**Background**

Warehouses move pallets and machine modules between storage, picking and production along aisles that people also use. Forklifts need a driver and wide aisles. We need a low, flat autonomous transport robot that carries a load on its deck, finds its own way and charges itself. We plan to build 100 a year.

**Goals**

- Carry 2,000 kg, with the load's centre within 100 mm of the deck's middle and up to 600 mm above it.
- Accept 500 kg on the front edge while a load is rolled aboard.
- Reach at least 1.8 m/s fully loaded, and climb 3% ramps.
- Stop from full speed, fully loaded, within 3.5 m.
- Turn on the spot within a 1.8 m circle.
- Cross 5 mm floor steps fully loaded, rolling or from rest.
- Run ten hours on a charge at an average draw of 400 W.
- Let staff take the battery out at one end, with the load still aboard.

**Constraints**

- Plan no larger than 1,500 x 1,050 mm over everything. Deck no higher than 280 mm.
- At least 15 mm of ground clearance on a level floor, loaded or being loaded.
- Mass below 400 kg without load.
- Four M10 threads, flush with the deck, on 604 mm across by 942 mm along, for top modules and lifting eyes.
- The dock has two sprung power contacts 80 mm apart, and a pilot pin midway between them and 16 mm higher. It charges at 80 A, and its height can be set.
- Contacts dead away from the dock. Main supply below 60 V DC at all times.
- Dry indoor use, 5 to 40 °C, dusty concrete floors.
- People detection and stopping to ISO 3691-4, with emergency stops around the vehicle.
- Build cost no more than €30,000 each, and no more than €20,000 for tooling.

---

**What the floor and the load ask for**

1. **Pull.** The robot's pieces add up to nearly 340 kg, so I plan on 2,340 kg gross. Rolling resistance at 2% is 460 N and a 3% ramp adds 690 N. That is 1,150 N, or 58 N m on each of two 200 mm wheels.

2. **Stopping.** I limit braking to 800 N a wheel, which gives 1,600 / 2,340 = 0.68 m/s². At a friction of 0.6, each drive wheel then needs 1.33 kN on the floor. Braking with 1,000 N would need 1.67, and with the load 100 mm aside the lighter wheel has only about 1.4. The drives also hold the speed to 1.9 m/s, because from the 2.09 that the motors allow, the robot would take 3.2 + 0.4 = 3.6 m to stop. Down a 3% ramp the slope takes 690 N of the braking, which leaves 910 / 2,340 = 0.39 m/s², and a stop from 1.9 m/s would take 4.6 + 0.4 = 5.0 m. So ramps must be marked in the robot's map, and it must go down them at no more than 1.5 m/s, which takes 2.9 + 0.3 = 3.2 m.

**Keeping weight on the drive wheels**

3. **Two drive wheels on the middle axle, four casters at the corners.** The robot turns about its own centre, and its corners sweep a circle of 1,596 mm. With a steered drive wheel at one end, the turning centre would lie on the fixed axle near the other end, and the far corners would leave the 1.8 m circle.

4. **A rocking bogie on each side.** Rigid drive wheels lose grip in a dip. Drive wheels pressed down by springs need 2 x 1.33 = 2.7 kN. That is four fifths of the empty robot's weight, so its casters would stand too lightly on the floor. Instead, a 20 mm S355 arm joins each drive wheel to its front caster and rocks on a pin 280 mm ahead of the axle. Grip now rises with the load.
   - With the load centred and the casters trailing, the two pivots take 19.6 x 580 / 860 = 13.2 kN of it. Each drive wheel gets 2.4 kN and each front caster 4.2 kN.
   - In reverse the front caster's wheels swing forward, and the arm sees 3.05 kN x 280 mm = 0.85 kN m. That is about 33 MPa at the pivot bore, without counting the welded boss.
   - The 30 mm pin spans 96 mm between cheek and side plate. With its 6.6 kN of payload all at mid-span it sees about 60 MPa.

5. **Sprung rear casters.** Two pivots and two rigid casters would rock on an uneven floor. The rear ones have 550 N preload, 650 N/mm and 10 mm of travel. The rated load sinks them about 5 mm.

6. **Hard stops and dampers for loading.** Weight on the front edge turns the frame about the pivots. After 1.7° a polyurethane nose stop bears on each arm, over the front caster, and the nose still clears the floor by 18 mm. The edge then bears 340 x 440 / 240 = 623 kg before the robot tips about its front casters. As the load moves aft, two hydraulic dampers let the rear down. A toe could be under it, so they slow it from the top. At 1.7° each arm's tail lies 372 x tan 1.7° = 11 mm lower against the frame. A stroke of 30 mm would follow it for only 7, and the rear would drop 4 x 960 / 372 = 10 mm freely, so the stroke is 40 mm, which follows it for 17. The rear still comes down to 30 mm off the floor, too low for a shoe, so a guard at the loading place must keep feet away from the rear edge and from the sides near it. Its shape has to be worked out with the buyer, because the robot must be able to back into it. Until it stands, the manual forbids loading over the front edge.

**Fitting the drive under a low deck**

7. **Wheels of 200 mm.** The wheel rises 15 mm against the frame, which leaves 13 mm under the 10 mm top frame and 12 mm deck. The deck comes to 250 mm. A 250 mm wheel would put it at 300, over the limit.

8. **Motors lying lengthwise.** A 205 mm motor in line with the axle would reach within 63 mm of the centreline, even with no gearbox. The battery tunnel's walls reach out to 114 mm. A right-angle 15:1 gearbox turns the motor along the robot.
   - Torque: 4.77 x 15 x 0.94 = 67 N m rated, against 58 needed, and 150 N m peak.
   - Speed: 3,000 / 15 = 200 rpm, or 2.09 m/s, of which the drives allow 1.9.
   - Parking: the 8 N m brakes hold 2 x 8 x 15 / 0.1 = 2,400 N, against 690 N on the ramp.

9. **Wheel load kept off the gearbox.** The 42CrMo4 axle runs in two 32008 taper roller bearings in a housing on the arm. Its key sees 150 / 0.0125 = 12 kN at peak torque.

**A frame around the battery**

10. **Battery in a central tunnel, open to the rear.** Sixteen lithium iron phosphate cells give 51.2 V x 80 Ah = 4.1 kWh. The pack slides on acetal rails. A latch stops it after 350 mm, so it cannot run out onto the floor. Electrics stand in bays on both sides and on a front tray. Putting the 240 mm side trays in line with the battery would lengthen the robot to at least 1,600 mm.

11. **Welded S355 plate, 8 to 12 mm.** Tabs locate the plates, so a hundred frames a year need only simple fixtures. The deck is 12 mm 6061 aluminium, about 36 kg. In steel of that thickness it would weigh 103 kg, and the robot, whose pieces add up to nearly 340 kg, would pass 400 kg.

**Seeing, stopping and charging**

12. **Two 275° scanners at opposite corners.** They look through a slot 47 mm high around the body. Four scanners would cover the same ground at twice the price, so the cost limit decides for two. Four depth cameras watch above and below the scan plane. There are four stop buttons near the corners and a fifth at the rear.

13. **Dead charging contacts.** A contactor cuts the positive one off from the battery, and only the dock's pilot can feed its coil. The pilot contact lies 3 mm deeper than the power contacts, so it makes last and breaks first. A braking chopper clamps the supply at 59 V.

14. **Covers in bent sheet.** The tooling limit rules out a set of moulds for large covers. Grey 3 mm aluminium sits on black 2 mm carriers with hidden studs. Apart from the service panel's and the charging block's, the screws are in the scanner slot, and each cover module comes off from outside.

**How the pieces are made**

- Frame plates, arms and pads: laser-cut S355, tapped where screws go in, then welded.
- Axles, pins, hub housings and wheel cores: turned.
- Drive tyres: TPU moulded onto the cores.
- Covers and carriers: laser-cut 5052, bent or rolled.
- Light diffusers: opal acrylic, hot bent.
- Camera cradles, stop pod, plug clip and contactor guard: printed PA12.
- Charging contacts: turned brass in a milled phenolic block.
- Bought: motors, gearboxes, drives, casters, dampers, battery, scanners, cameras and controls.

**Cables**

They run on a 3 mm steel bridge over the battery. Slit seals close the ducts from the caster wells into the bays. Motor cables leave in slack arches with bends of ten diameters, because the bogies move.

**Order of assembly**

1. Weld the frame upside down on the top frame; drill and ream the pivots in line.
2. Fit bushings, seals, plug clip and battery rails.
3. Build the hubs, then the bogies with gearmotor and caster.
4. Fit stops and dampers, raise the bogies, shim them, and push in and lock the pins. Add drive wheels and rear casters.
5. Raise the prewired trays from below; fit sockets, isolator and scanners.
6. Slide in the battery, then fit its plug, latch and bar.
7. Fit the cover modules, then the deck.

**Service**

- Fuses: take off a side cover and reach through the window behind it.
- Drive wheel: jack up that side, take off the side cover and six screws, then draw the wheel out through the side plate's arch.
- Battery: remove hatch and bar, park the plug in its clip, and slide the pack out to the latch. Draw the latch back only once a trolley bears the pack.

**Check against the brief**

- Payload 2,000 kg: to be tested. The first frame needs a proof load.
- Load's centre: to be tested. With it 100 mm ahead, 3.5 kN m holds the rear down against 1.0 kN m in a full stop. With it 100 mm aside, the lighter drive wheel stands on an estimated 1.4 kN. That is only 5% above the 1.33 that a full stop asks for, and a wheel that slips lengthens the stop, so this wheel's load must be weighed.
- Front edge 500 kg: met by statics, 623 kg; its use waits for the foot guard.
- Speed: met, 1.9 m/s against 1.8. Ramp: met, 58 of 67 N m, also with the robot at 350 kg.
- Stopping: 2.6 m, or 2.6 + 0.4 = 3.0 m with 0.2 s of reaction; down a 3% ramp 3.2 m, from 1.5 m/s; both to be tested.
- Turning circle: met in size, 1,596 of 1,800 mm. From trailing casters, a loaded turn takes nearly the peak torque by estimate, or 1.5 kN a wheel; to be tested. With the load 100 mm aside, the lighter wheel grips with only 1.4 x 0.6 = 0.84 kN, so a way to swivel the casters first, within the circle, has to be worked out.
- 5 mm step: rolling, to be tested. From rest, missed: the front casters need 8.4 kN x 0.48 = 4.0 kN, and the peak pull is 3.0 kN. The robot must back off and take a run. Will the buyer accept that? With the load 100 mm ahead, a start from rest would take front casters of at least 232 mm, for 9.9 kN x 0.30 = 3.0 kN, and larger rear ones, which even with it centred now need at least 6.4 kN x 0.48 = 3.1 kN. They don't fit under this deck. With the present 30 mm of caster above the wheel, 12 mm pad and 22 mm of top frame and deck, it would have to rise to at least 232 + 30 + 12 + 22 = 296 mm, over the limit of 280, with new bogies and rear seats.
- Running time: missed. A new pack run flat lasts 4,096 / 400 = 10.2 h, but there is no reserve for ageing: 4,096 x 0.8 x 0.9 / 400 = 7.4 h. It needs about 110 Ah: 5,632 x 0.8 x 0.9 / 400 = 10.1 h, aged to 80% and with a tenth left. That adds some 10 kg. Its row of cells would grow from 576 mm to 576 x 110 / 80 = 792, and the tunnel is 739 long, so a wider and longer tunnel has to be worked out.
- Battery removal: met, with the load aboard; the pack's lid passes 5.5 mm under the cable bridge. The pack weighs 37 kg, so staff need a lift trolley, which isn't in the model yet.
- Plan: met, 1,360 x 940 mm over the stop buttons, of 1,500 x 1,050. Deck: met, 250 of 280 mm.
- Ground clearance: to be tested. With the rear casters fully sunk in reverse, 17 mm is left at the rear edge, and tyre squash and wear come off that. They may take only 2 mm, so the squash has to be worked out; if it leaves too little for wear, the covers' lower edge must rise.
- Mass: the pieces add up to nearly 340 kg, and to 350 with the larger pack; to be weighed.
- Module threads: met, M10 on 604 x 942 mm, flush with the deck. Dock contacts: met, 80 mm apart with the pilot 16 mm higher. The rear can sink by 12 mm, which leaves about 10 mm of the pilot's 22 mm face for the dock's pin, so the dock's height must be set with care.
- Dead contacts and supply below 60 V: met by the circuit, with its clamp at 59 V; to be tested.
- Indoor climate and dust: to be tested.
- ISO 3691-4: missed until the loading place has its foot guard; the rest is to be tested.
- Cost: not costed. Sheet covers, tabbed plate, two scanners and bought drive parts serve it. Both the build, against €30,000, and the tooling, against €20,000, must be priced before release.

One more weak spot: empty, a rear caster can hover over a dip. Its spring needs a softer first stage, still to be worked out.

The model below doesn't have the foot guard, the larger pack or larger casters. I hold its release for the guard, the pack, the loaded turn, the rear springs, the clearance, the costing and the weighing, and for the buyer's answer on the step.

design.py (build123d, millimetres) builds the pieces and their assembly, and ends with product, the parts list, where each made piece names the folder of its shop programs. Its other words: bodies: what moves as one, the first standing still; joins: how the copies of a body hold; joints: a tree, each at 0 in the pose drawn; stops: copies that meet at the end of a range; couples: gears, screws, belts and cables; followers: pushed along until they touch; rolls: how it runs on the floor; springs: their two ends; cables: drawn only; order: each copy with the way it comes from, and how far; show: about six seconds of the product at work; along: threaded on before the wire is fixed; carries: the load of its use; yearly: how many are made in a year; spec: the ratings, loads, sizes and flows of such a product; drives: what moves each axis; tools: tool points with their payload. Part 1 of 5:

FILE: design.py
"""Flat-deck autonomous mobile robot for 2,000 kg. The front is toward -y, the robot's left toward +x."""
import math
from functools import cache

from build123d import *


# ---------------------------------------------------------------- outside
LENGTH, WIDTH, HEIGHT, CLEARANCE = 1360, 910, 300, 30
SIDE_RECESS, SIDE_FLOOR, SIDE_MOUTH = 70, 310, 400  # depth, and half lengths at its floor and its mouth
END_RECESS, END_FLOOR, END_MOUTH = 53, 135, 208
CORNER_R, SIDE_MOUTH_R, END_MOUTH_R, RECESS_R = 53, 11, 33, 15  # of the deck's outline
DECK_TOP, DECK_T, DECK_LIP, DECK_BEVEL = 250, 12, 3, 1
DECK_Z = DECK_TOP - DECK_T
RIM_TOP, BAND_LOW, SLOT_LOW, SLOT_HIGH = 48, 68, 145, 192
COVER_T, CARRIER_T, BEND_R, SEAM, COVER_GAP = 3, 2, 2, 0.5, 1  # SEAM within a cover, COVER_GAP between it and the next
COVER_TOP = DECK_Z - COVER_GAP
LIGHT_H, LIGHT_SIDE, LIGHT_END, LIGHT_SLANT, LIGHT_PLAY = 18, 499, 291, 8, 0.5
LED_W, LED_T, LED_INSET, LED_TAIL, BACKER_W = 10, 2, 18, 12, 22
STOP_Y, STOP_Z, STOP_D, STOP_RISE, STOP_DEEP, PANEL_HOLE = 505, 216, 30, 18, 45, 22.3
LAMP_X, LAMP_ZS, LAMP_D, LAMP_DEEP, LAMP_HOLE = 235, (205, 224), 14, 24, 12.2
CAMERA_L, CAMERA_W, CAMERA_DEEP, CAMERA_SCREWS, CAMERA_PORT = 90, 25, 25, 45, -36
WINDOW_L, WINDOW_W, FRONT_CAMERA_Z, SIDE_CAMERA_Z = 94, 29, 90, 105
CRADLE_EAR, CRADLE_T, CRADLE_PLAY, CAMERA_PLAY, CAMERA_THREAD = 21, 3, 0.8, 0.6, 4
ANTENNA_X, STUB_ALONG, STUB_TOP, ANTENNA_OUT, ANTENNA_HOLE = -104, 24, 274, 17, 6.5
DECK_SCREWS = [(sx * x, sy * y) for x, y in ((80, 448), (240, 448), (288, 278)) for sx in (1, -1) for sy in (1, -1)] + [(0, sy * y) for y in (194, 435) for sy in (1, -1)]
MODULE_HOLES, MODULE_HOLE_D = [(sx * 302, sy * 471) for sx in (1, -1) for sy in (1, -1)], 22
# hidden fixings of the covers
STUD_L, STUD_HOLE, COVER_HOLE, RIM_STUD_Z, BAND_STUD_Z, PANEL_Z = 10, 6, 6.4, 39, 124, 215  # the wide holes let the seams be set
CORNER_STUD_YS, CORNER_STUD_XS, SIDE_STUD_YS, END_STUD_XS = (445, 585), (285, 365), (-280, -95, 95, 280), (-122, 122)
TAB_W, TAB_H, FLANGE_W, FLANGE_H = 56, 40, 90, 24
FLANGE_Y, FLANGE_X, FLANGE_SCREWS, FLOOR_SCREW_Z, CEILING_SCREW_Z = 465, 240, (-30, 30), 158, 179
SIDE_SCREWS = [(y, 168) for y in (-270, -110, 110, 270)]
END_SCREW_X, END_SCREW_ZS = 126, (160, 177)
REAR_STOP_AT = (132, 30.5)  # from the rear panel's middle; its head stands just over the deck
# rear service panel and charging contacts
POD_R, POD_WALL, POD_BACK, POD_STUDS, POD_SPIGOT, POD_SPIGOT_D = 25.5, 2.5, (88, 132), [(103, 224), (120, 224)], (100, 209), 10
KEY_X, BUTTON_XS, SOCKET_X, BUTTON_HOLE, SOCKET_HOLE, CONTROL_DEEP = 52, (17, -13), -47, 19.2, 16.2, 32
BRACKET_X, BRACKET_ZS, BRACKET_TAP = 80, (206, 227), (5, 9, 4.2, 13)  # thread and depth, drill and depth
CHARGE_Z, CHARGE_XS, CHARGE_BLOCK, CHARGE_SINK, CHARGE_CLEAR = 108, (-40, 40), (170, 62, 12), 4, 32
CONTACT_D, CONTACT_FLATS, CONTACT_T, CONTACT_SHANK, CONTACT_PLAY = 40, 36, 6, 30, 0.4  # they are fixed; the dock's are sprung
SENSE_D, SENSE_THREAD, SENSE_SHANK, SENSE_UP, SENSE_CLEAR = 24, 6, 16, 16, 18  # the pilot contact; its face meets the dock's pin with the rear casters up or sunk
SENSE_SINK = CHARGE_SINK + 3  # it lies back, so that it makes last and breaks first
CONTACT_WASHER, CONTACT_NUT, LUG_T, LUG_REACH, LUG_D = 2, 8, 2, 28, 9
LUG_SEAT = CONTACT_WASHER + CONTACT_NUT
INLET_X, INLET_ZS, INLET_DEEP, INLET_LEAD = 152, (108, 72), 30, (-30, 0, 18)  # plus and minus sockets for the hatch's leads
SENSE_Z, SENSE_RISE, SENSE_LEAD = 116, 12, (26, 0, 17)  # the pilot lead's socket, in the other wall
CHARGE_SCREWS = [(x, z) for x in (-75, 75) for z in (-16, 16)]

# ---------------------------------------------------------------- welded frame
WALL, THICK, TOP_T = 8, 12, 10
CORE_X, CORE_Y, TUNNEL = 366, 575, 106  # outer faces of the frame, and half the battery tunnel
TOP_Z, BELLY_Z, TRAY_T = DECK_Z - TOP_T, 36, 6
FLOOR_Z, SKIRT_Z, LOW_X, LEDGE = BELLY_Z + WALL, 122, 172, 124  # the walls rise to SKIRT_Z over the front casters
BAY_IN, BAY_OUT, END_IN = TUNNEL + WALL, CORE_X - WALL, CORE_Y - WALL
BAY_FRONT, BAY_REAR, TUNNEL_END = 122, 385, -164
SERVICE_WINDOW = ((235, 108), (170, 84))  # middle and size; with a side cover off, a hand reaches every fuse through it
ARCH_R, OVER_MOTOR, OVER_GEARBOX, LAP_Z, CHEEK_X, CHEEK_W = 104, 165, 184, 135, 250, 100
BUMPER_Z, BUMPER_W, BUMPER_END, FINGER_XS = 46, 20, 240, (110, 134)
JOINT_TAB, JOINT_TAB_H, JOINT_PLAY = 40, 6, 0.5
MODULE_THREAD, EYE_BOSS_D, EYE_HEAD_D, EYE_HEAD_T = 10, MODULE_HOLE_D - 1, 28, 5  # for a top module, or eye bolts DIN 580 M10
TUNNEL_TABS, TUNNEL_FEET, SIDE_TABS = (-450, -60, 330, 500), (-380, 0, 450), (-440, -300, 180, 430)
END_TAB, BAY_TAB, PIVOT_TABS, CHEEK_TABS, SHELF_TABS = 180, 236, (-322, -50, 50, 322), (-170, 70), (440, 520)
MIDDLE_WINDOWS = ((-550, -465), (-420, -310), (-255, -212), (-150, 175), (212, 420), (465, 550))  # in the top frame: from y, to y
SIDE_WINDOWS = ((115, -552, -492), (105, -432, -310), (195, -400, -340), (105, -250, -90), (105, -60, 108), (195, 145, 372), (70, 420, 552), (170, 492, 552))  # width, from y, to y
TOP_WINDOWS = [(0, 180, *ys) for ys in MIDDLE_WINDOWS] + [(s * (130 + wide / 2), wide, *ys) for s in (1, -1) for wide, *ys in SIDE_WINDOWS]
TUNNEL_WINDOW = (-25, 190)  # middle and length; it lies beside the battery, and the control bay's walls are closed
BRIDGE_Z, BRIDGE_T, BRIDGE_FROM, BRIDGE_TO, BRIDGE_HALF = 191, 3, -185, 416, 97  # 5.5 over the battery's lid
LEG_YS, LEG_W, TIE_YS, TIE_PITCH, RAMP_W, RAMP_L, RAMP_ANGLE = (-130, 120, 357), 30, (-140, -30, 80, 190, 390), 40, 60, 100, 15
SMALL, LARGE = 25, 40  # holes for cable bushings
HIGH_Z, DUCT_Z = 205, 202
FRONT_HIGH, FRONT_LOW, BAY_DUCT, CROSS_DUCT, REAR_HIGH, BATTERY_DUCT = (-525, HIGH_Z), (-525, 110), (250, DUCT_Z), (315, DUCT_Z), (440, HIGH_Z), (535, DUCT_Z)  # in the tunnel walls
LAMP_DUCT, NOSE_DUCT, CAMERA_DUCT, MOTOR_DUCT, LANE_X = (LAMP_X, HIGH_Z), (150, 95), (365, SIDE_CAMERA_Z), (170, 197), 60
MINUS_DUCT, PLUS_DUCT, PAD_DUCT = (162, 180), (305, 180), (150, 100)  # in the bay's rear wall
# Every duct from a caster's well into a bay has a seal: its hole, and each lead's diameter, place across and height.
LEAD_RING, LOW_LEADS, PAD_LEADS, SEAL_SKIRT, SEAL_SQUEEZE = 6.5, 4, 5, 2.5, 0.65
SEALS = {
    "Five-lead seal": (SMALL, [(4, 0, 0), (3, -LEAD_RING, 0), (3, LEAD_RING, 0), (5, 0, -LEAD_RING), (5, 0, LEAD_RING)]),
    "Three-lead seal": (SMALL, [(4, 0, 0), (3, -LEAD_RING, 0), (3, LEAD_RING, 0)]),
    "Two-lead seal": (SMALL, [(4, 0, LOW_LEADS), (3, 0, -LOW_LEADS)]),
    "Charge lead seal": (LARGE, [(8, 0, PAD_LEADS), (8, 0, -PAD_LEADS)]),
    "Pilot lead seal": (LARGE, [(3, 0, 0)]),
}

# ---------------------------------------------------------------- running gear
WHEEL_D, WHEEL_W, TRACK, RIM_T, WEB_T = 200, 50, 660, 10, 9
TREAD = 7.5
AXLE_Z = WHEEL_D / 2
PIVOT_Y, PIN_D, BUSH_D, BUSH_L, BUSH_FLANGE, BUSH_FLANGE_D = -280, 30, 34, 26, 2, 42
BOSS_D, BOSS_SHOULDER_D, BOSS_PLAY, SHIM_T = 56, 62, 0.2, 1.5  # the shims are picked from 0.5 to 2.5, to suit the gap as welded
BOSS_X = CHEEK_X + THICK + SHIM_T + BOSS_PLAY + BUSH_FLANGE
BOSS_L = BAY_OUT - SHIM_T - BOSS_PLAY - BUSH_FLANGE - BOSS_X
PIN_L, PIN_OUT, KEEPER_T, KEEPER_BITE, KEEPER_W, KEEPER_L, KEEPER_SCREWS = 126, 8, 4, 5, 24, 64, 40
KEEPER_Y = PIVOT_Y - PIN_D / 2 + KEEPER_BITE - KEEPER_W / 2
ARM_X, ARM_T, LEAD_IN = 268, 20, 0.6
# Each stop's place, diameter and height, and the bogie's swing at which it bears. The swing keeps a drive wheel down over a step of 10, also under one side only;
# beyond that the frame stands on the front casters, through the nose stops.
BUFFERS = {"Buffer": (0, 30, 5, 3), "Nose stop": (-505, 40, 10, -1.7)}
DAMPER_X, DAMPER_Y, DAMPER_D, DAMPER_L, DAMPER_STROKE, DAMPER_CAP, DAMPER_NUT = 283, 92, 20, 110, 40, (18, 16), (26, 6)
TAIL_Z, TAIL_END, TAIL_H = 88, 108, 30  # the arm's tail, on which the damper rests; the hard buffer ends the swing before the damper bottoms
CASTER_X, CASTER_Y, REAR_CASTER_X, REAR_CASTER_Y = 280, 500, 291, 520
CASTER_H, CASTER_PLATE, CASTER_PLATE_T, CASTER_SINK = 130, (150, 110), 14, 5.5
SHELF_TOP = CASTER_H + THICK
CASTER_D, CASTER_W, CASTER_GAP, CASTER_CROWN, TRAIL, CASTER_RACE = 100, 45, 17, 1.5, 60, 42  # long trail and crowned treads swivel easily under load
CASTER_HOLES = [(x, y) for x in (-63, 63) for y in (-40, 40)]
# The rear casters are sprung. Their preload just bears the empty robot, and its rated load sinks them by 5.
CASTER_PRELOAD, CASTER_RATE, CASTER_TRAVEL = 550, 650, 10  # N, N/mm and mm, at the wheels
# the hub, measured outward from the arm's inner face
SPIGOT_D, SPIGOT_L, HUB_FLANGE_D, HUB_FLANGE_T, HUB_NOSE_D, HUB_END, HUB_PCD = 85, 8, 126, 10, 88, 65, 108
BEARING_BORE, BEARING_D, BEARING_W, CUP_W, CUP_BACKS, SHOULDER_D = 40, 68, 19, 14.5, (32, 37), 60  # taper roller bearing 32008
CONE_SEAT, CUP_SEAT = BEARING_BORE + 0.02, BEARING_D - 0.024  # m6 and N7
SEAL_BORE, SEAL_D, SEAL_W, NUT_D, NUT_T = 50, 72, 8, 58, 11
STUB_D, STUB_END, THREAD_START, AXLE_FLANGE_D, AXLE_FLANGE_T, PILOT_D, WHEEL_PCD = 25, -62, 2, 90, 12, 40, 70
AXLE_KEY, AXLE_KEY_Z, KEY_SINK, KEY_GRIP = (8, 7, 50), -31, 4, 0.03  # DIN 6885 A, in a P9 keyway
WHEEL_IN = TRACK / 2 - WHEEL_W / 2 - ARM_X
WEB_Z = WHEEL_IN + WHEEL_W - WEB_T
BEVEL_RATIO, PLANET_RATIO, GEAR_BOX, GEAR_MID, MOTOR_FACE = 3, 5, 120, -72, 140
MOTOR_FRAME, MOTOR_L, MOTOR_PILOT, MOTOR_PCD, MOTOR_FLANGE_T, MOTOR_SHAFT, MOTOR_SHAFT_L = 100, 205, 95, 115, 12, 19, 35  # 100 mm servo flange
MOTOR_KEY, MOTOR_KEY_Z, MOTOR_KEY_SINK = (6, 6, 25), -19, 3.5
TERMINAL_BOX, TERMINAL_NECK, TERMINAL_Z, PORT_Y, PORT_L = (84, 48, 40), 56, 85, 79, 14  # the neck leaves a driver's way to the flange's screws
MOTOR_PORTS = {"Motor plug": (-15, 40, 1.5, 46, 100), "Encoder plug": (26, 17, 1, 21, 50)}  # across; the socket's thread and pitch; the plug's diameter and length
MOTOR_NM, MOTOR_RPM, GEAR_YIELD, WHEEL_PEAK_NM = 4.77, 3000, 0.94, 150

# ---------------------------------------------------------------- battery, sensors and electrics
RAIL_X, RAIL_W, RAIL_T, RAIL_SINK, RAIL_BEVEL, RAIL_FROM, RAIL_TO, RAIL_SCREW_YS = 70, 36, 6, 0.5, 4, -140, 572, (-100, 100, 300, 530)
BATTERY_W, BATTERY_L, BATTERY_H, BATTERY_Y, HANDLE_Z, PLUG_Z = 200, 650, 134, 496, 120, 166  # BATTERY_Y: its rear face
BATTERY_Z, BATTERY_PLAY, NOSE_L, NOSE_IN = FLOOR_Z + RAIL_T, 2.5, 20, 12  # its nose tapers all round
LATCH_X, LATCH_Z, LATCH_OUT, LATCH_L, LATCH_PIN, LATCH_STROKE, LATCH_SCREWS = 108, 82, 12, 48, 10, 12, [(16, -13.5), (16, 13.5)]
LEVER_X, LEVER_L, LEVER_D, LEVER_KNOB, LEVER_REST = 8, 20, 5, 14, 60  # the latch's lever points aft within the hatch's opening, and rests open that many degrees down
PULL_OUT, CATCH_DEEP, CATCH_H = 350, 7, 30  # the latch stops the battery while its middle is still on the rails
LIFT_DEEP, LIFT_L = 11, 40  # the ramp at the battery's rear edge, which pushes the latch back
PARK_Y, PARK_Z, CLIP_W, CLIP_T, CLIP_BARB, CLIP_PLAY, CLIP_SCREWS = BATTERY_DUCT[0], 207, 30, 2.5, 1.2, 0.2, [(-8, 0), (8, 0)]  # the pulled plug's place, in line with its duct
BAR_L, BAR_W, BAR_T, BAR_SCREW_X, BAR_HOLE, POST_PIN = 268, 34, 5, 124, 7, 12
SCANNER_AT, SCANNER_D, SCANNER_BODY, SCANNER_HEAD, SCANNER_HEAD_D = (396, 618), 80, 29, 47, 70
SCANNER_PCD, SCANNER_LUG_T, KEY_HOLE = 96, 5, 8
SCANNER_PAD = 4  # squeezed from 5; each screw is reached from the slot, and sets its corner by 0.5 either way
ISOLATOR_AT, SPEAKER_Z, SPEAKER_CUT, SPEAKER_PITCH, SPEAKER_DEEP = (165, 168), 110, 61, 53, 33
BAY_TRAY, BAY_WINDOW, BAY_MID = (240, 240), (204, 222), (236, 257)
BAY_TRAY_SCREWS = [(x, y) for x in (-111, 111) for y in (-95, 0, 95)]
FRONT_TRAY, FRONT_WINDOW, FRONT_MID = (220, 380), (178, 348), (0, -372)
FRONT_TRAY_SCREWS = [(x, y) for x in (-98, 98) for y in (-160, 0, 160)]
FOOT_T, SOCKET_H = 4, 10
# each unit: case (across, along, high), its fixing holes, and the sockets on its top
UNITS = {
    "Servo drive": ((44, 130, 100), [(0, -71), (0, 71)], [(0, y) for y in (-48, -32, -16, 16, 32, 48, 0)]),
    "Converter 24 V": ((40, 140, 90), [(0, -76), (0, 76)], [(0, y) for y in (-50, 20, 55)]),
    "Converter 12 V": ((80, 30, 70), [(-46, 0), (46, 0)], [(x, 0) for x in (-28, 8, 28)]),
    "Power relay": ((70, 28, 45), [(0, -20), (0, 20)], [(x, 0) for x in (-27, -9, 9, 27)]),
    "Charge relay": ((56, 36, 28), [(-34, 0), (34, 0)], [(x, 0) for x in (-18, 0, 18)]),
    "Supply diodes": ((56, 30, 28), [(-34, 0), (34, 0)], [(x, 0) for x in (-18, 0, 18)]),
    "Brake chopper": ((120, 70, 46), [(-66, 0), (66, 0)], [(x, 10) for x in (40, 16, -30)]),
    "Main fuse": ((30, 76, 30), [(0, -44), (0, 44)], [(0, y) for y in (-27, 27)]),
    "Drive fuses": ((40, 76, 30), [(0, -44), (0, 44)], [(0, -27), (10, 27), (-10, 27)]),
    "Auxiliary fuse": ((60, 76, 40), [(-36, 0), (36, 0)], [(x, y) for y in (-27, 27) for x in (18, 0, -18)]),
    "Minus post": ((32, 26, 30), [(-22, 0), (22, 0)], [(0, 0)]),
    "Precharge resistor": ((32, 18, 16), [(-22, 0), (22, 0)], [(x, 0) for x in (-9, 9)]),
    "Computer": ((170, 114, 58), [(x, y) for x in (-60, 60) for y in (-63, 63)], [(x, y) for y in (-40, 20) for x in range(-70, 71, 20)]),
    "Router": ((64, 78, 28), [(0, -45), (0, 45)], [(x, y) for y in (-22, 22, 0) for x in (-20, 0, 20)]),
    "Inertial sensor": ((22, 22, 14), [(-17, 0), (17, 0)], [(0, 0)]),
    "Safety controller": ((116, 84, 80), [], [(x, y) for y in (-28, 28, 0) for x in range(-48, 49, 12)]),
}
DRIVE_AT, DIN_L, DIN_Y, DIN_H, DIN_SCREW_X = (162, 226), 172, -392, 7.5, 78  # rail EN 60715, 35 x 7.5
POWER_UNITS = [("Servo drive", -DRIVE_AT[0], DRIVE_AT[1]), ("Main fuse", -316, 314), ("Drive fuses", -316, 204), ("Minus post", -166, 350), ("Precharge resistor", -166, 318)]
SUPPLY_UNITS = [("Servo drive", *DRIVE_AT), ("Converter 24 V", 216, 236), ("Converter 12 V", 200, 348), ("Power relay", 295, 338)]
CONTROL_UNITS = [("Computer", 0, -270), ("Router", 48, -492), ("Inertial sensor", 64, -358)]
WALL_UNITS, WALL_UNIT_AT = ("Brake chopper", "Auxiliary fuse"), (266, 180)  # on the front wall of the left and the right bay
REAR_UNITS, REAR_UNIT_AT = ("Supply diodes", "Charge relay"), (235, 185)  # and on their rear walls
SAFETY_X, END_STOP = -18, (8, 44, 32)
CONTACTOR_X, CONTACTOR_YS, CONTACTOR_D, CONTACTOR_H, CONTACTOR_FEET, POLE_PITCH = -243, (186, 256, 326), 54, 62, 34, 26  # K2, K1, K3
LINK_PITCH, LINK_W, LINK_T = CONTACTOR_YS[1] - CONTACTOR_YS[0] - POLE_PITCH, 18, 3
GUARD_ROOM, GUARD_T, GUARD_SCREWS = (22, 196, 80), 2, [(22, 35), (-22, -35)]  # about the middle contactor
BOARD_T, STANDOFF_H, BOARD_EDGE, HEADER_H = 1.6, 10, 4.5, 8
FUSE_BOARD, FUSE_BOARD_AT = (76, 130), (292, 240)
FUSE_BOARD_IN, FUSE_BOARD_OUTS = (0, -54), [(-24, y) for y in (-36, -16, 4, 24, 44)]
LIGHT_BOARD, LIGHT_BOARD_AT = (84, 100), (-42, -492)
LIGHT_BOARD_IN, LIGHT_BOARD_LINK = (-16, 42), (16, 42)
LIGHT_BOARD_OUTS = [(x, y) for x in (-34, 34) for y in (-33, -17, -1, 15)]

CLEAR = {3: 3.4, 4: 4.5, 5: 5.5, 6: 6.6, 8: 9, 10: 11}  # clearance holes
UP = (Align.CENTER, Align.CENTER, Align.MIN)
DOWN = (Align.CENTER, Align.CENTER, Align.MAX)


# ================================================================ outlines
def shifted(points, by):
    """The open line through points (x, y[, corner radius]), moved to its left."""
    spots, out = [Vector(*p[:2]) for p in points], []
    lefts = [Vector(0, 0, 1).cross(b - a).normalized() for a, b in zip(spots, spots[1:])]
    for p, spot, a, b in zip(points, spots, lefts[:1] + lefts, lefts + lefts[-1:]):
        moved = spot + (a + b) * (by / (1 + a.dot(b)))
        out.append((moved.X, moved.Y, p[2] - math.copysign(1, a.cross(b).Z) * by if len(p) > 2 and p[2] else 0))
    return out


def outline(points):
    """A face through points (x, y[, corner radius])."""
    ends, edges = [], []
    for before, p, after in zip(points[-1:] + points[:-1], points, points[1:] + points[:1]):
        corner = Vector(*p[:2])
        if len(p) < 3 or not p[2]:
            ends.append((corner, None, corner))
            continue
        a, b = (Vector(*before[:2]) - corner).normalized(), (Vector(*after[:2]) - corner).normalized()
        half = math.acos(a.dot(b)) / 2
        ends.append((corner + a * (p[2] / math.tan(half)), corner + (a + b).normalized() * (p[2] / math.sin(half) - p[2]), corner + b * (p[2] / math.tan(half))))
    for (start, middle, end), following in zip(ends, ends[1:] + ends[:1]):
        if middle is not None:
            edges.append(Edge.make_three_point_arc(start, middle, end))
        if (following[0] - end).length > 1e-6:
            edges.append(Edge.make_line(end, following[0]))
    return Face(Wire(edges))


def strip(points, near, far):
    """The section of a bent sheet that lies between near and far to the left of a line."""
    return outline(shifted(points, near) + shifted(points, far)[::-1])


def mirrored(points):
    """A half outline with its other half, about x = 0."""
    return points + [(-p[0], *p[1:]) for p in points[::-1]]


def ring(pcd, count, start=0):
    return [(pcd / 2 * math.cos(math.radians(start + 360 * k / count)), pcd / 2 * math.sin(math.radians(start + 360 * k / count))) for k in range(count)]


def corners(size, edge):
    return [(sx * (size[0] / 2 - edge), sy * (size[1] / 2 - edge)) for sx in (-1, 1) for sy in (-1, 1)]


def holes(*sets):
    """Round holes as a sketch; each set is (diameter, centres)."""
    with BuildSketch(mode=Mode.PRIVATE) as rounds:
        for d, centres in sets:
            with Locations(*centres):
                Circle(d / 2)
    return rounds.sketch


def facing(origin, normal, x_dir=None):
    """A place whose z points along normal; its y points up, if it can."""
    normal = Vector(normal).normalized()
    across = Vector(0, 0, 1).cross(normal)
    return Location(Plane(origin, x_dir=x_dir or (across if across.length > 0.1 else (1, 0, 0)), z_dir=normal))


DECK_QUARTER = [(WIDTH / 2 - SIDE_RECESS, SIDE_FLOOR, RECESS_R), (WIDTH / 2, SIDE_MOUTH, SIDE_MOUTH_R), (WIDTH / 2, LENGTH / 2, CORNER_R), (END_MOUTH, LENGTH / 2, END_MOUTH_R), (END_FLOOR, LENGTH / 2 - END_RECESS, RECESS_R)]
SKIN = shifted([(WIDTH / 2 - SIDE_RECESS, 0), *DECK_QUARTER, (0, LENGTH / 2 - END_RECESS)], DECK_LIP)[1:-1]  # the covers' outer face round the rear left corner
SKIN = [SKIN[0][:2], *SKIN[1:-1], SKIN[-1][:2]]
SKIN_X, SKIN_Y = SKIN[2][:2]
SIDE_X, SIDE_HALF, END_Y, END_HALF = SKIN[0][0], round(SKIN[0][1] - COVER_GAP), SKIN[-1][1], round(SKIN[-1][0] - COVER_GAP)
SKIN_T = COVER_T + CARRIER_T


def on_skin(face, z, along=None):
    """A place on one of the corner's four flat faces (0 side angle, 1 side, 2 end, 3 end angle), z outward; along counts from the recess."""
    a, b = Vector(*SKIN[face][:2]), Vector(*SKIN[face + 1][:2])
    way = (b - a).normalized()
    spot = (a + b) / 2 if along is None else a + way * along if face < 2 else b - way * along
    return facing((spot.X, spot.Y, z), (way.Y, -way.X, 0))


def on_side(y, z):
    return facing((SKIN_X, y, z), (1, 0, 0))


def on_end(x, z):
    return facing((x, SKIN_Y, z), (0, 1, 0))


def corner_studs(z):
    """Each stud's place, and how its slot runs from there toward the corner."""
    return [(on_side(y, z), 1) for y in CORNER_STUD_YS] + [(on_end(x, z), -1) for x in CORNER_STUD_XS]


FRONT_CAMERA, SIDE_CAMERA = on_skin(3, FRONT_CAMERA_Z) * Rot(0, 0, -90), on_skin(0, SIDE_CAMERA_Z) * Rot(0, 0, 180)
STUB_ANTENNA = on_skin(3, PANEL_Z, STUB_ALONG)
SCANNER_LUGS = ring(SCANNER_PCD, 4, 45)[1:]


def light_zone(play):
    """The room of a corner's light strip: a block whose two ends lean."""
    low, high = BAND_LOW - 1, BAND_LOW + LIGHT_H + play
    lean = lambda start, z: start - play + LIGHT_SLANT * (z - BAND_LOW) / LIGHT_H
    with BuildPart(mode=Mode.PRIVATE) as zone:
        for plane, start, mode in ((Plane.XZ, LIGHT_END, Mode.ADD), (Plane.YZ, LIGHT_SIDE, Mode.INTERSECT)):
            with BuildSketch(plane):
                Polygon((lean(start, low), low), (LENGTH, low), (LENGTH, high), (lean(start, high), high), align=None)
            extrude(amount=LENGTH, both=True, mode=mode)
    return zone.part


def folded_flange(width, height):
    """A flange folded up at the edge y = 0 of a sheet that lies on z = 0 toward +y."""
    with BuildPart(mode=Mode.PRIVATE) as flange:
        with BuildSketch(Plane.YZ):
            add(strip([(0, height), (0, 0, BEND_R + CARRIER_T), (4 * CARRIER_T, 0)], 0, CARRIER_T))
        extrude(amount=width / 2, both=True)
    return flange.part


def flange_relief(width):
    """What is cut from the sheet for that flange: its bend zone, and a round-ended relief at each side."""
    with BuildPart(mode=Mode.PRIVATE) as relief:
        with BuildSketch():
            Rectangle(width + CARRIER_T, 2 * (BEND_R + CARRIER_T))
            with GridLocations(width + CARRIER_T, 0, 2, 1):
                SlotCenterToCenter(2 * (BEND_R + CARRIER_T) + 2, CARRIER_T, rotation=90)
        extrude(amount=2 * CARRIER_T, both=True)
    return relief.part


def mouths(part, d):
    """Both edges of a plate's bore."""
    return part.edges().filter_by(GeomType.CIRCLE).filter_by(lambda edge: abs(edge.radius - d / 2) < 0.01 and edge.is_closed)


def turned(profile):
    """A solid of revolution about z through (radius, z[, corner radius])."""
    with BuildPart(mode=Mode.PRIVATE) as solid:
        with BuildSketch(Plane.XZ):
            add(outline(profile))
        revolve(axis=Axis.Z)
    return solid.part


# ================================================================ deck and covers
@cache
def make_deck():
    half = [(x, -y, r) for x, y, r in DECK_QUARTER[::-1]] + DECK_QUARTER
    with BuildPart() as deck:
        with BuildSketch():
            add(outline(mirrored(half)))
            add(holes((MODULE_HOLE_D, MODULE_HOLES)), mode=Mode.SUBTRACT)
        extrude(amount=DECK_T)
        chamfer(deck.faces().sort_by(Axis.Z)[-1].outer_wire().edges(), DECK_BEVEL)
        with Locations(*[(x, y, DECK_T) for x, y in DECK_SCREWS]):
            CounterSinkHole(CLEAR[6] / 2, 1.12 * 6, counter_sink_angle=90)
    return deck.part


def lower_cover(camera, flip):
    """Band and rim in one sheet, joined across the end's angled face; the groove between them is open."""
    with BuildPart() as cover:
        with BuildSketch(Plane.XY.offset(CLEARANCE)):
            add(strip(SKIN, 0, COVER_T))
        extrude(amount=SLOT_LOW - CLEARANCE)
        stop = on_skin(3, 0, 72)
        with BuildSketch(Plane.XY.offset(RIM_TOP)):
            Polygon(*[tuple((stop * Pos(0, 0, out)).position)[:2] for out in (20, -20)], (CORE_X, 0), (WIDTH, 0), (WIDTH, LENGTH), align=None)
        extrude(amount=BAND_LOW - RIM_TOP, mode=Mode.SUBTRACT)
        add(light_zone(LIGHT_PLAY), mode=Mode.SUBTRACT)
        with BuildSketch(Plane(camera)):
            SlotOverall(WINDOW_L, WINDOW_W)
        extrude(amount=-SKIN_T, mode=Mode.SUBTRACT)
        if flip:
            mirror(about=Plane.YZ, mode=Mode.REPLACE)
    return cover.part


@cache
def make_lower_cover_front_left():
    return lower_cover(FRONT_CAMERA, True)


@cache
def make_lower_cover_front_right():
    return lower_cover(FRONT_CAMERA, False)


@cache
def make_lower_cover_rear_left():
    return lower_cover(SIDE_CAMERA, False)


@cache
def make_lower_cover_rear_right():
    return lower_cover(SIDE_CAMERA, True)


def upper_cover(openings, flip):
    with BuildPart() as cover:
        with BuildSketch(Plane.XY.offset(SLOT_HIGH)):
            add(strip(SKIN, 0, COVER_T))
        extrude(amount=COVER_TOP - SLOT_HIGH)
        for d, at in [(PANEL_HOLE, on_side(STOP_Y, STOP_Z)), *openings]:
            with Locations(at):
                Cylinder(d / 2, 2 * SKIN_T, mode=Mode.SUBTRACT)
        if flip:
            mirror(about=Plane.YZ, mode=Mode.REPLACE)
    return cover.part


@cache
def make_upper_cover_front_left():
    return upper_cover([(LAMP_HOLE, on_end(LAMP_X, z)) for z in LAMP_ZS], True)


@cache
def make_upper_cover_front_right():
    return upper_cover([(LAMP_HOLE, on_end(LAMP_X, z)) for z in LAMP_ZS], False)


@cache
def make_upper_cover_rear_left():
    return upper_cover([], False)


@cache
def make_upper_cover_rear_right():
    return upper_cover([(ANTENNA_HOLE, STUB_ANTENNA)], True)


def led_line(more):
    """The stretch of the corner that the LED strip follows."""
    return [(SKIN_X, LIGHT_SIDE + LED_INSET - more), SKIN[2], (LIGHT_END + LED_INSET - more, SKIN_Y)]


def corner_skirt(flip):
    """The black sheet behind the lower cover, which shows in its groove. It has the windows of both a front and a rear corner."""
    with BuildPart() as skirt:
        with BuildSketch(Plane.XY.offset(CLEARANCE)):
            add(strip(SKIN, COVER_T, SKIN_T))
        extrude(amount=SLOT_LOW - CARRIER_T - CLEARANCE)
        with BuildSketch(Plane.XY.offset(BAND_LOW + LIGHT_H / 2)):
            add(strip(led_line(2), 0, 2 * SKIN_T))
        extrude(amount=LED_W / 2 + 0.5, both=True, mode=Mode.SUBTRACT)
        with BuildSketch(Plane(FRONT_CAMERA), Plane(SIDE_CAMERA)):
            SlotOverall(WINDOW_L, WINDOW_W)
        extrude(amount=-SKIN_T - 1, mode=Mode.SUBTRACT)
        with BuildSketch(*[Plane(at * Pos(way * STUD_L / 2, 0)) for z in (RIM_STUD_Z, BAND_STUD_Z) for at, way in corner_studs(z)]):
            SlotCenterToCenter(STUD_L, STUD_HOLE)
        extrude(amount=-SKIN_T - 1, mode=Mode.SUBTRACT)
        if flip:
            mirror(about=Plane.YZ, mode=Mode.REPLACE)
    return skirt.part


@cache
def make_corner_skirt_a():
    return corner_skirt(False)


@cache
def make_corner_skirt_b():
    return corner_skirt(True)


def corner_plan():
    """The slot's floor or ceiling, between the covers and the frame."""
    edge = shifted(SKIN, COVER_T + SEAM)
    return outline(edge + [(edge[-1][0], CORE_Y + SEAM), (CORE_X + SEAM, CORE_Y + SEAM), (CORE_X + SEAM, edge[0][1])])


def wall_flanges(z, way):
    """Where a floor (way 1) or ceiling (way -1) is folded against the frame's side and end."""
    return [Location(Plane((CORE_X, FLANGE_Y, z), x_dir=(0, -way, 0), z_dir=(0, 0, way))), Location(Plane((FLANGE_X, CORE_Y, z), x_dir=(way, 0, 0), z_dir=(0, 0, way)))]


def flange_screws(z):
    return [facing((CORE_X + CARRIER_T, FLANGE_Y + k, z), (1, 0, 0)) for k in FLANGE_SCREWS] + [facing((FLANGE_X + k, CORE_Y + CARRIER_T, z), (0, 1, 0)) for k in FLANGE_SCREWS]


def corner_floor(flip):
    z = SLOT_LOW - CARRIER_T
    with BuildPart() as floor:
        with BuildSketch(Plane.XY.offset(z)):
            add(corner_plan())
        extrude(amount=CARRIER_T)
        with Locations(*wall_flanges(z, 1)):
            add(flange_relief(FLANGE_W), mode=Mode.SUBTRACT)
            add(folded_flange(FLANGE_W, FLANGE_H))
        with Locations(*flange_screws(FLOOR_SCREW_Z)):
            Cylinder(COVER_HOLE / 2, 3 * CARRIER_T, mode=Mode.SUBTRACT)
        if flip:
            mirror(about=Plane.YZ, mode=Mode.REPLACE)
    return floor.part


@cache
def make_corner_floor_a():
    return corner_floor(False)


@cache
def make_corner_floor_b():
    return corner_floor(True)


def corner_ceiling(scanner):
    """Folded down to the frame and up to the upper cover; the scanner's corners are the other hand."""
    tabs = [Location(Plane((SKIN_X - COVER_T, y, SLOT_HIGH), x_dir=(0, 1, 0))) for y in CORNER_STUD_YS] + [Location(Plane((x, SKIN_Y - COVER_T, SLOT_HIGH), x_dir=(-1, 0, 0))) for x in CORNER_STUD_XS]
    with BuildPart() as ceiling:
        with BuildSketch(Plane.XY.offset(SLOT_HIGH)):
            add(corner_plan())
            if scanner:
                with Locations(Pos(*SCANNER_AT) * Rot(0, 0, 45) * Pos(-SCANNER_D / 2, 0)):
                    SlotCenterToCenter(SCANNER_D, SCANNER_HEAD_D + 3, mode=Mode.SUBTRACT)
                add(Pos(*SCANNER_AT) * holes((KEY_HOLE, SCANNER_LUGS[::2])), mode=Mode.SUBTRACT)  # for the levelling key
        extrude(amount=CARRIER_T)
        for places, width, height in ((wall_flanges(SLOT_HIGH + CARRIER_T, -1), FLANGE_W, FLANGE_H), (tabs, TAB_W, TAB_H)):
            with Locations(*places):
                add(flange_relief(width), mode=Mode.SUBTRACT)
                add(folded_flange(width, height))
        with Locations(*flange_screws(CEILING_SCREW_Z)):
            Cylinder(COVER_HOLE / 2, 3 * CARRIER_T, mode=Mode.SUBTRACT)
        with BuildSketch(*[Plane(at * Pos(way * STUD_L / 2, 0)) for at, way in corner_studs(PANEL_Z)]):
            SlotCenterToCenter(STUD_L, STUD_HOLE)
        extrude(amount=-SKIN_T - 1, mode=Mode.SUBTRACT)
        if scanner:
            mirror(about=Plane.YZ, mode=Mode.REPLACE)
    return ceiling.part


@cache
def make_corner_ceiling():
    return corner_ceiling(False)


@cache
def make_scanner_ceiling():
    return corner_ceiling(True)


def diffuser(flip):
    with BuildPart() as lens:
        with BuildSketch(Plane.XY.offset(BAND_LOW)):
            add(strip(SKIN, 0, COVER_T))
        extrude(amount=LIGHT_H)
        add(light_zone(0), mode=Mode.INTERSECT)
        if flip:
            mirror(about=Plane.YZ, mode=Mode.REPLACE)
    return lens.part


@cache
def make_diffuser_a():
    return diffuser(False)


@cache
def make_diffuser_b():
    return diffuser(True)


@cache
def make_led_backer():
    """It closes the skirt's slot from behind, and carries and cools the LED strip; the strip's lead passes its end."""
    with BuildPart() as backer:
        with BuildSketch():
            add(strip(led_line(-LED_TAIL), SKIN_T, SKIN_T + CARRIER_T))
        extrude(amount=BACKER_W / 2, both=True)
    return backer.part


# The side and end modules are drawn as seen from outside: x along the robot's edge, y up, z = 0 the covers' outer face.
STUD_ZS = (RIM_STUD_Z, BAND_STUD_Z, PANEL_Z)
END_SCREWS = [(s * END_SCREW_X, z) for s in (1, -1) for z in END_SCREW_ZS]
PANEL_OPENINGS = [(d, [(-x, PANEL_Z) for x in xs]) for d, xs in ((PANEL_HOLE, [KEY_X]), (BUTTON_HOLE, BUTTON_XS), (SOCKET_HOLE, [SOCKET_X]), (ANTENNA_HOLE, [ANTENNA_X]))]
PANEL_SCREWS = [(s * BRACKET_X, z) for s in (1, -1) for z in BRACKET_ZS]
PANEL_OPENINGS += [(POD_SPIGOT_D + 0.6, [(-POD_SPIGOT[0], POD_SPIGOT[1])]), (COVER_HOLE, PANEL_SCREWS)]
CHARGE_OPENINGS = [(CHARGE_CLEAR, [(x, CHARGE_Z) for x in CHARGE_XS]), (SENSE_CLEAR, [(0, CHARGE_Z + SENSE_UP)]), (CLEAR[4], [(x, CHARGE_Z + z) for x, z in CHARGE_SCREWS])]


def carrier(half, deep, studs, screws, openings=(), upper=True, lower=True):
    """A black hat section, or its upper or lower half: it lines the scanner slot, shows in the groove, and carries the grey strips."""
    out, back, r = -COVER_T, CARRIER_T - deep, BEND_R + CARRIER_T
    above = [(COVER_TOP, out), (SLOT_HIGH, out, r), (SLOT_HIGH, back, BEND_R) if lower else (SLOT_HIGH, COVER_GAP - deep)] if upper else [(SLOT_HIGH - COVER_GAP, back)]
    below = [(SLOT_LOW, back, BEND_R), (SLOT_LOW, out, r), (CLEARANCE, out)] if lower else []
    with BuildPart() as hat:
        with BuildSketch(Plane.YZ):
            add(strip(above + below, 0, CARRIER_T))
        extrude(amount=half, both=True)
        extrude(holes((STUD_HOLE, [(x, z) for x in studs for z in STUD_ZS]), (COVER_HOLE, screws), *openings), amount=-deep, mode=Mode.SUBTRACT)
    return hat.part


@cache
def make_side_carrier():
    return carrier(SIDE_HALF, SIDE_X - CORE_X, SIDE_STUD_YS, SIDE_SCREWS)


@cache
def make_front_carrier():
    return carrier(END_HALF, END_Y - CORE_Y, END_STUD_XS, END_SCREWS)


@cache
def make_panel_carrier():
    """It stays on with the controls while the battery is changed."""
    return carrier(END_HALF, END_Y - CORE_Y, END_STUD_XS, PANEL_SCREWS, PANEL_OPENINGS, lower=False)


@cache
def make_battery_hatch():
    return carrier(END_HALF, END_Y - CORE_Y, END_STUD_XS, END_SCREWS, CHARGE_OPENINGS, upper=False)


def flat_cover(half, low, high, openings=()):
    with BuildPart() as cover:
        with BuildSketch():
            with Locations((0, (low + high) / 2)):
                Rectangle(2 * half, high - low)
            if openings:
                add(holes(*openings), mode=Mode.SUBTRACT)
        extrude(amount=-COVER_T)
    return cover.part


@cache
def make_side_top_strip():
    return flat_cover(SIDE_HALF, SLOT_HIGH, COVER_TOP)


@cache
def make_side_band():
    return flat_cover(SIDE_HALF, BAND_LOW, SLOT_LOW)


@cache
def make_side_rim():
    return flat_cover(SIDE_HALF, CLEARANCE, RIM_TOP)


@cache
def make_front_top_strip():
    return flat_cover(END_HALF, SLOT_HIGH, COVER_TOP)


@cache
def make_front_band():
    return flat_cover(END_HALF, BAND_LOW, SLOT_LOW)


@cache
def make_end_rim():
    return flat_cover(END_HALF, CLEARANCE, RIM_TOP)


@cache
def make_service_panel():
    return flat_cover(END_HALF, SLOT_HIGH, COVER_TOP, PANEL_OPENINGS)


@cache
def make_rear_band():
    return flat_cover(END_HALF, BAND_LOW, SLOT_LOW, CHARGE_OPENINGS)


@cache
def make_camera_cradle():
    """Its lip is the black bezel round the camera; z = 0 is the cover's outer face."""
    long, wide, bridge = WINDOW_L - CRADLE_PLAY, WINDOW_W - CRADLE_PLAY, CAMERA_SCREWS + 12
    with BuildPart() as cradle:
        with BuildSketch():
            SlotOverall(long, wide)
        extrude(amount=-18)
        Box(bridge, wide, CAMERA_DEEP + CRADLE_T, align=DOWN)
        with BuildSketch(Plane.XY.offset(-SKIN_T)):
            RectangleRounded(22, 2 * CRADLE_EAR + 14, 6)
        extrude(amount=-CRADLE_T)
        with BuildSketch():
            SlotOverall(CAMERA_L + CAMERA_PLAY, CAMERA_W + CAMERA_PLAY)
        extrude(amount=-CAMERA_DEEP, mode=Mode.SUBTRACT)
        extrude(holes((CLEAR[3], ring(CAMERA_SCREWS, 2)), (STUD_HOLE, ring(2 * CRADLE_EAR, 2, 90))), amount=-2 * CAMERA_DEEP, mode=Mode.SUBTRACT)
    return cradle.part


@cache
def make_stop_pod():
    """Open below; it holds the rear stop button upright. y = 0 is the panel's face, and a spigot takes the cable through it."""
    (near, far), high, middle = POD_BACK, COVER_TOP - SLOT_HIGH, Vector(REAR_STOP_AT)

    def touch(corner, way):
        """Where the flank from a corner meets the round nose."""
        arm = Vector(corner) - middle
        return middle + arm.normalized().rotate(Axis.Z, way * math.degrees(math.acos(POD_R / arm.length))) * POD_R

    with BuildSketch() as plan:
        with Locations(((near + far) / 2, 0)):
            Rectangle(far - near, STUD_L, align=(Align.CENTER, Align.MIN))
        with Locations(REAR_STOP_AT):
            Circle(POD_R)
        Polygon((near, STUD_L), (far, 0), touch((far, 0), 1), touch((near, STUD_L), -1), align=None)
    with BuildPart() as pod:
        for inset, deep, mode in ((0, high, Mode.ADD), (POD_WALL, high - COVER_T, Mode.SUBTRACT)):
            with BuildSketch(Plane.XY.offset(SLOT_HIGH)):
                add(plan.sketch)
                if inset:
                    offset(amount=-inset)
            extrude(amount=deep, mode=mode)
        with Locations((*REAR_STOP_AT, COVER_TOP)):
            Cylinder(PANEL_HOLE / 2, COVER_T, align=DOWN, mode=Mode.SUBTRACT)
        extrude(Plane.XZ * holes((POD_SPIGOT_D, [POD_SPIGOT])), amount=SKIN_T + 1)
        extrude(Plane.XZ.offset(-POD_WALL) * holes((STUD_HOLE, [POD_SPIGOT, *POD_STUDS])), amount=POD_WALL + SKIN_T + 1, mode=Mode.SUBTRACT)
    return pod.part


CONTACT_SEAT = (CONTACT_D + CONTACT_PLAY, CONTACT_FLATS + CONTACT_PLAY, 12)


@cache
def make_charging_block():
    """The seats take the contacts' flats, and keep them from turning."""
    long, high, thick = CHARGE_BLOCK
    with BuildPart() as block:
        with BuildSketch():
            RectangleRounded(long, high, 8)
            add(holes((CLEAR[4], CHARGE_SCREWS), (CLEAR[10], [(x, 0) for x in CHARGE_XS]), (CLEAR[SENSE_THREAD], [(0, SENSE_UP)])), mode=Mode.SUBTRACT)
        extrude(amount=thick)
        with BuildSketch(Plane.XY.offset(thick)):
            with Locations(*[(x, 0) for x in CHARGE_XS]):
                RectangleRounded(*CONTACT_SEAT)
        extrude(amount=-CHARGE_SINK, mode=Mode.SUBTRACT)
        with Locations((0, SENSE_UP, thick)):
            Cylinder((SENSE_D + CONTACT_PLAY) / 2, SENSE_SINK, align=DOWN, mode=Mode.SUBTRACT)
    return block.part


def contact_profile(head, thread, shank):
    r = thread / 2
    return [(0, -shank), (r - 1, -shank), (r, 1 - shank), (r, 0), (head / 2, 0), (head / 2, CONTACT_T - 1), (head / 2 - 1, CONTACT_T), (0, CONTACT_T)]


CONTACT_PROFILE, SENSE_PROFILE = contact_profile(CONTACT_D, 10, CONTACT_SHANK), contact_profile(SENSE_D, SENSE_THREAD, SENSE_SHANK)

@cache
def make_charging_contact():
    with BuildPart() as contact:
        with BuildSketch(Plane.XZ):
            Polygon(*CONTACT_PROFILE, align=None)
        revolve(axis=Axis.Z)
        with GridLocations(0, CONTACT_FLATS + CONTACT_D, 1, 2):
            Box(CONTACT_D, CONTACT_D, CONTACT_T, align=UP, mode=Mode.SUBTRACT)
    return contact.part


@cache
def make_pilot_contact():
    with BuildPart() as contact:
        with BuildSketch(Plane.XZ):
            Polygon(*SENSE_PROFILE, align=None)
        revolve(axis=Axis.Z)
    return contact.part


# ================================================================ frame
# Upright plates are drawn flat, with y the height above the floor. TAPS lists each plate's tapped holes as (thread, centres).
FLANGE_TAP_ZS = (FLOOR_SCREW_Z, CEILING_SCREW_Z)
END_TAPS = [(FLANGE_X + k, z) for k in FLANGE_SCREWS for z in FLANGE_TAP_ZS] + [(END_SCREW_X, z) for z in END_SCREW_ZS]
KEEPER_HOLES = [(KEEPER_Y, AXLE_Z + s * KEEPER_SCREWS / 2) for s in (1, -1)]
BUFFER_SPOTS = [(s * (ARM_X + ARM_T / 2), y) for s in (1, -1) for y, *_ in BUFFERS.values()]
SCANNER_SCREWS = [(s * (SCANNER_AT[0] + x), -s * (SCANNER_AT[1] + y)) for s in (1, -1) for x, y in SCANNER_LUGS]
RAIL_SCREWS = [(s * RAIL_X, y) for s in (1, -1) for y in RAIL_SCREW_YS]
TRAYS = [((s * BAY_MID[0], BAY_MID[1]), BAY_WINDOW, BAY_TRAY_SCREWS) for s in (1, -1)] + [(FRONT_MID, FRONT_WINDOW, FRONT_TRAY_SCREWS)]
SPEAKER_SCREWS = [(x, SPEAKER_Z + z) for x, z in corners((SPEAKER_PITCH, SPEAKER_PITCH), 0)]
HUB_SCREWS, GEARBOX_SCREWS, WHEEL_SCREWS = ring(HUB_PCD, 4), ring(HUB_PCD, 4, 45), ring(WHEEL_PCD, 6)


def unit_feet(units):
    return [(x + a, y + b) for name, x, y in units for a, b in UNITS[name][1]]


def board_holes(size, at):
    return [(at[0] + x, at[1] + y) for x, y in corners(size, BOARD_EDGE)]


def about(middle, spots):
    return [(x - middle[0], y - middle[1]) for x, y in spots]


CONTACTOR_SCREWS = [(CONTACTOR_X + s * CONTACTOR_FEET, y) for y in CONTACTOR_YS for s in (1, -1)]
GUARD_FEET = [(CONTACTOR_X + x, CONTACTOR_YS[1] + y) for x, y in GUARD_SCREWS]
DIN_SCREWS = [(s * DIN_SCREW_X, DIN_Y) for s in (1, -1)]
TAPS = {
    "top_frame": [(6, DECK_SCREWS), (8, BUFFER_SPOTS), (5, SCANNER_SCREWS + [(x, PARK_Y + y) for x, y in CLIP_SCREWS]), (DAMPER_D, mirrored([(DAMPER_X, DAMPER_Y)]))],
    "caster_seat": [(10, CASTER_HOLES)],
    "bottom_plate": [(5, RAIL_SCREWS + [(at[0] + x, at[1] + y) for at, _, screws in TRAYS for x, y in screws])],
    "side_plate": [(5, SIDE_SCREWS + [(s * (FLANGE_Y + k), z) for s in (1, -1) for k in FLANGE_SCREWS for z in FLANGE_TAP_ZS]), (6, KEEPER_HOLES)],
    "front_wall": [(5, mirrored(END_TAPS)), (3, SPEAKER_SCREWS)],
    "rear_wall": [(5, END_TAPS), (6, [(BAR_SCREW_X, HANDLE_Z)])],
    "latch": [(4, [(LATCH_X + x, LATCH_Z + z) for x, z in LATCH_SCREWS])],
    "bay_front_wall": [(4, unit_feet([(name, *WALL_UNIT_AT) for name in WALL_UNITS]))],
    "bay_rear_wall": [(4, unit_feet([(REAR_UNITS[0], *REAR_UNIT_AT)]))],
    "bogie_arm": [(8, [(x, AXLE_Z + z) for x, z in HUB_SCREWS])],
    "supply_tray": [(4, about(TRAYS[0][0], unit_feet(SUPPLY_UNITS))), (3, about(TRAYS[0][0], board_holes(FUSE_BOARD, FUSE_BOARD_AT)))],
    "power_tray": [(4, about(TRAYS[1][0], unit_feet(POWER_UNITS) + CONTACTOR_SCREWS + GUARD_FEET))],
    "control_tray": [(4, about(FRONT_MID, unit_feet(CONTROL_UNITS) + DIN_SCREWS)), (3, about(FRONT_MID, board_holes(LIGHT_BOARD, LIGHT_BOARD_AT)))],
}


def tabs(places, z):
    """Tabs on an upright plate's edge, which locate it in the plate above or below."""
    with BuildSketch(mode=Mode.PRIVATE) as row:
        with Locations(*[(x, z) for x in places]):
            Rectangle(JOINT_TAB, 2 * JOINT_TAB_H)
    return row.sketch


@cache
def make_top_frame():
    slot, tunnel, side, end = JOINT_TAB + JOINT_PLAY, TUNNEL + WALL / 2, CORE_X - WALL / 2, CORE_Y - WALL / 2
    with BuildPart() as top:
        with BuildSketch():
            Rectangle(2 * CORE_X, 2 * CORE_Y)
            for x, wide, y0, y1 in TOP_WINDOWS:
                with Locations((x, (y0 + y1) / 2)):
                    RectangleRounded(wide, y1 - y0, 15, mode=Mode.SUBTRACT)
            for x, y in [p for p in DECK_SCREWS if abs(p[0]) > CHEEK_X]:  # tongues from the side rails
                with Locations(((x + math.copysign(CORE_X - 22, x)) / 2, y)):
                    SlotCenterToCenter(CORE_X - 22 - abs(x), 40)
            with Locations((0, PARK_Y + 5)):  # and one for the plug's clip
                RectangleRounded(CLIP_W + 14, 50, 6)
            for s in (1, -1):  # ears that the scanners hang from
                with Locations(Pos(s * SCANNER_AT[0], -s * SCANNER_AT[1]) * Rot(0, 0, -s * 90 + 35) * Pos(-SCANNER_D / 2, 0)):
                    SlotCenterToCenter(SCANNER_D, SCANNER_D)
                with Locations((s * SCANNER_AT[0], -s * SCANNER_AT[1])):
                    SlotCenterToCenter(SCANNER_PCD, 24, rotation=45)
            with Locations(*[(s * x, y) for s in (1, -1) for x, ys in ((tunnel, TUNNEL_TABS), (side, SIDE_TABS)) for y in ys]):
                Rectangle(WALL + JOINT_PLAY, slot, mode=Mode.SUBTRACT)
            with Locations(*[(s * x, y) for s in (1, -1) for x, y in ((END_TAB, end), (END_TAB, -end), (BAY_TAB, BAY_FRONT + WALL / 2), (BAY_TAB, BAY_REAR + WALL / 2))]):
                Rectangle(slot, WALL + JOINT_PLAY, mode=Mode.SUBTRACT)
            with Locations(*[(x, PIVOT_Y) for x in PIVOT_TABS]):
                Rectangle(slot, THICK + JOINT_PLAY, mode=Mode.SUBTRACT)
            with Locations(*[(s * (CHEEK_X + THICK / 2), y) for s in (1, -1) for y in CHEEK_TABS]):
                Rectangle(THICK + JOINT_PLAY, slot, mode=Mode.SUBTRACT)
            add(holes((EYE_BOSS_D + 0.3, MODULE_HOLES), *TAPS["top_frame"]), mode=Mode.SUBTRACT)
        extrude(amount=TOP_T)
    return top.part


EYE_TOP = DECK_TOP - TOP_Z
EYE_PROFILE = [(EYE_BOSS_D / 2 - 0.5, EYE_TOP), (EYE_BOSS_D / 2, EYE_TOP - 0.5), (EYE_BOSS_D / 2, 0), (EYE_HEAD_D / 2, 0), (EYE_HEAD_D / 2, -EYE_HEAD_T)]


@cache
def make_lifting_boss():
    """Its head bears under the top frame, and its end is flush with the deck, so that an eye bolt screws fully home."""
    with BuildPart() as boss:
        with BuildSketch(Plane.XZ):
            Polygon((MODULE_THREAD / 2, EYE_TOP), *EYE_PROFILE, (MODULE_THREAD / 2, -EYE_HEAD_T), align=None)
        revolve(axis=Axis.Z)
    return boss.part


@cache
def make_bottom_plate():
    rear = BAY_REAR + WALL
    with BuildPart() as bottom:
        with BuildSketch():
            add(outline(mirrored([(LEDGE, -CORE_Y), (LEDGE, BAY_FRONT - 7, 8), (CORE_X, BAY_FRONT - 7), (CORE_X, rear), (LEDGE, rear, 8), (LEDGE, CORE_Y)])))
            for at, window, _ in TRAYS:
                with Locations(at):
                    RectangleRounded(*window, 6, mode=Mode.SUBTRACT)
            with Locations((0, 200)):  # cooling air for the battery
                with GridLocations(0, 230, 1, 3):
                    RectangleRounded(90, 190, 20, mode=Mode.SUBTRACT)
            with Locations((0, PARK_Y - 10)):  # a driver's way to the plug's clip
                RectangleRounded(CLIP_W + 6, 40, 8, mode=Mode.SUBTRACT)
            with Locations(*[(s * (TUNNEL + WALL / 2), y) for s in (1, -1) for y in TUNNEL_FEET]):
                Rectangle(WALL + JOINT_PLAY, JOINT_TAB + JOINT_PLAY, mode=Mode.SUBTRACT)
            with Locations((0, TUNNEL_END - WALL / 2)):
                Rectangle(JOINT_TAB + JOINT_PLAY, WALL + JOINT_PLAY, mode=Mode.SUBTRACT)
            add(holes(*TAPS["bottom_plate"]), mode=Mode.SUBTRACT)
        extrude(amount=WALL)
    return bottom.part


@cache
def make_tunnel_wall():
    with BuildPart() as wall:
        with BuildSketch():
            with Locations((0, (FLOOR_Z + TOP_Z) / 2)):
                Rectangle(2 * END_IN, TOP_Z - FLOOR_Z)
            add(tabs(TUNNEL_TABS, TOP_Z))
            add(tabs(TUNNEL_FEET, FLOOR_Z))
            with Locations((PIVOT_Y, TOP_Z)):  # seat of the pivot bulkhead
                Rectangle(THICK + JOINT_PLAY, 2 * (TOP_Z - LAP_Z), mode=Mode.SUBTRACT)
            with Locations((TUNNEL_WINDOW[0], LAP_Z)):
                RectangleRounded(TUNNEL_WINDOW[1], 90, 40, mode=Mode.SUBTRACT)
            with Locations(*[(y, CASTER_H + THICK / 2) for y in SHELF_TABS]):
                Rectangle(JOINT_TAB + JOINT_PLAY, THICK + JOINT_PLAY, mode=Mode.SUBTRACT)
            add(holes((SMALL, [FRONT_HIGH, FRONT_LOW, REAR_HIGH]), (LARGE, [BAY_DUCT, CROSS_DUCT, BATTERY_DUCT])), mode=Mode.SUBTRACT)
        extrude(amount=WALL)
    return wall.part
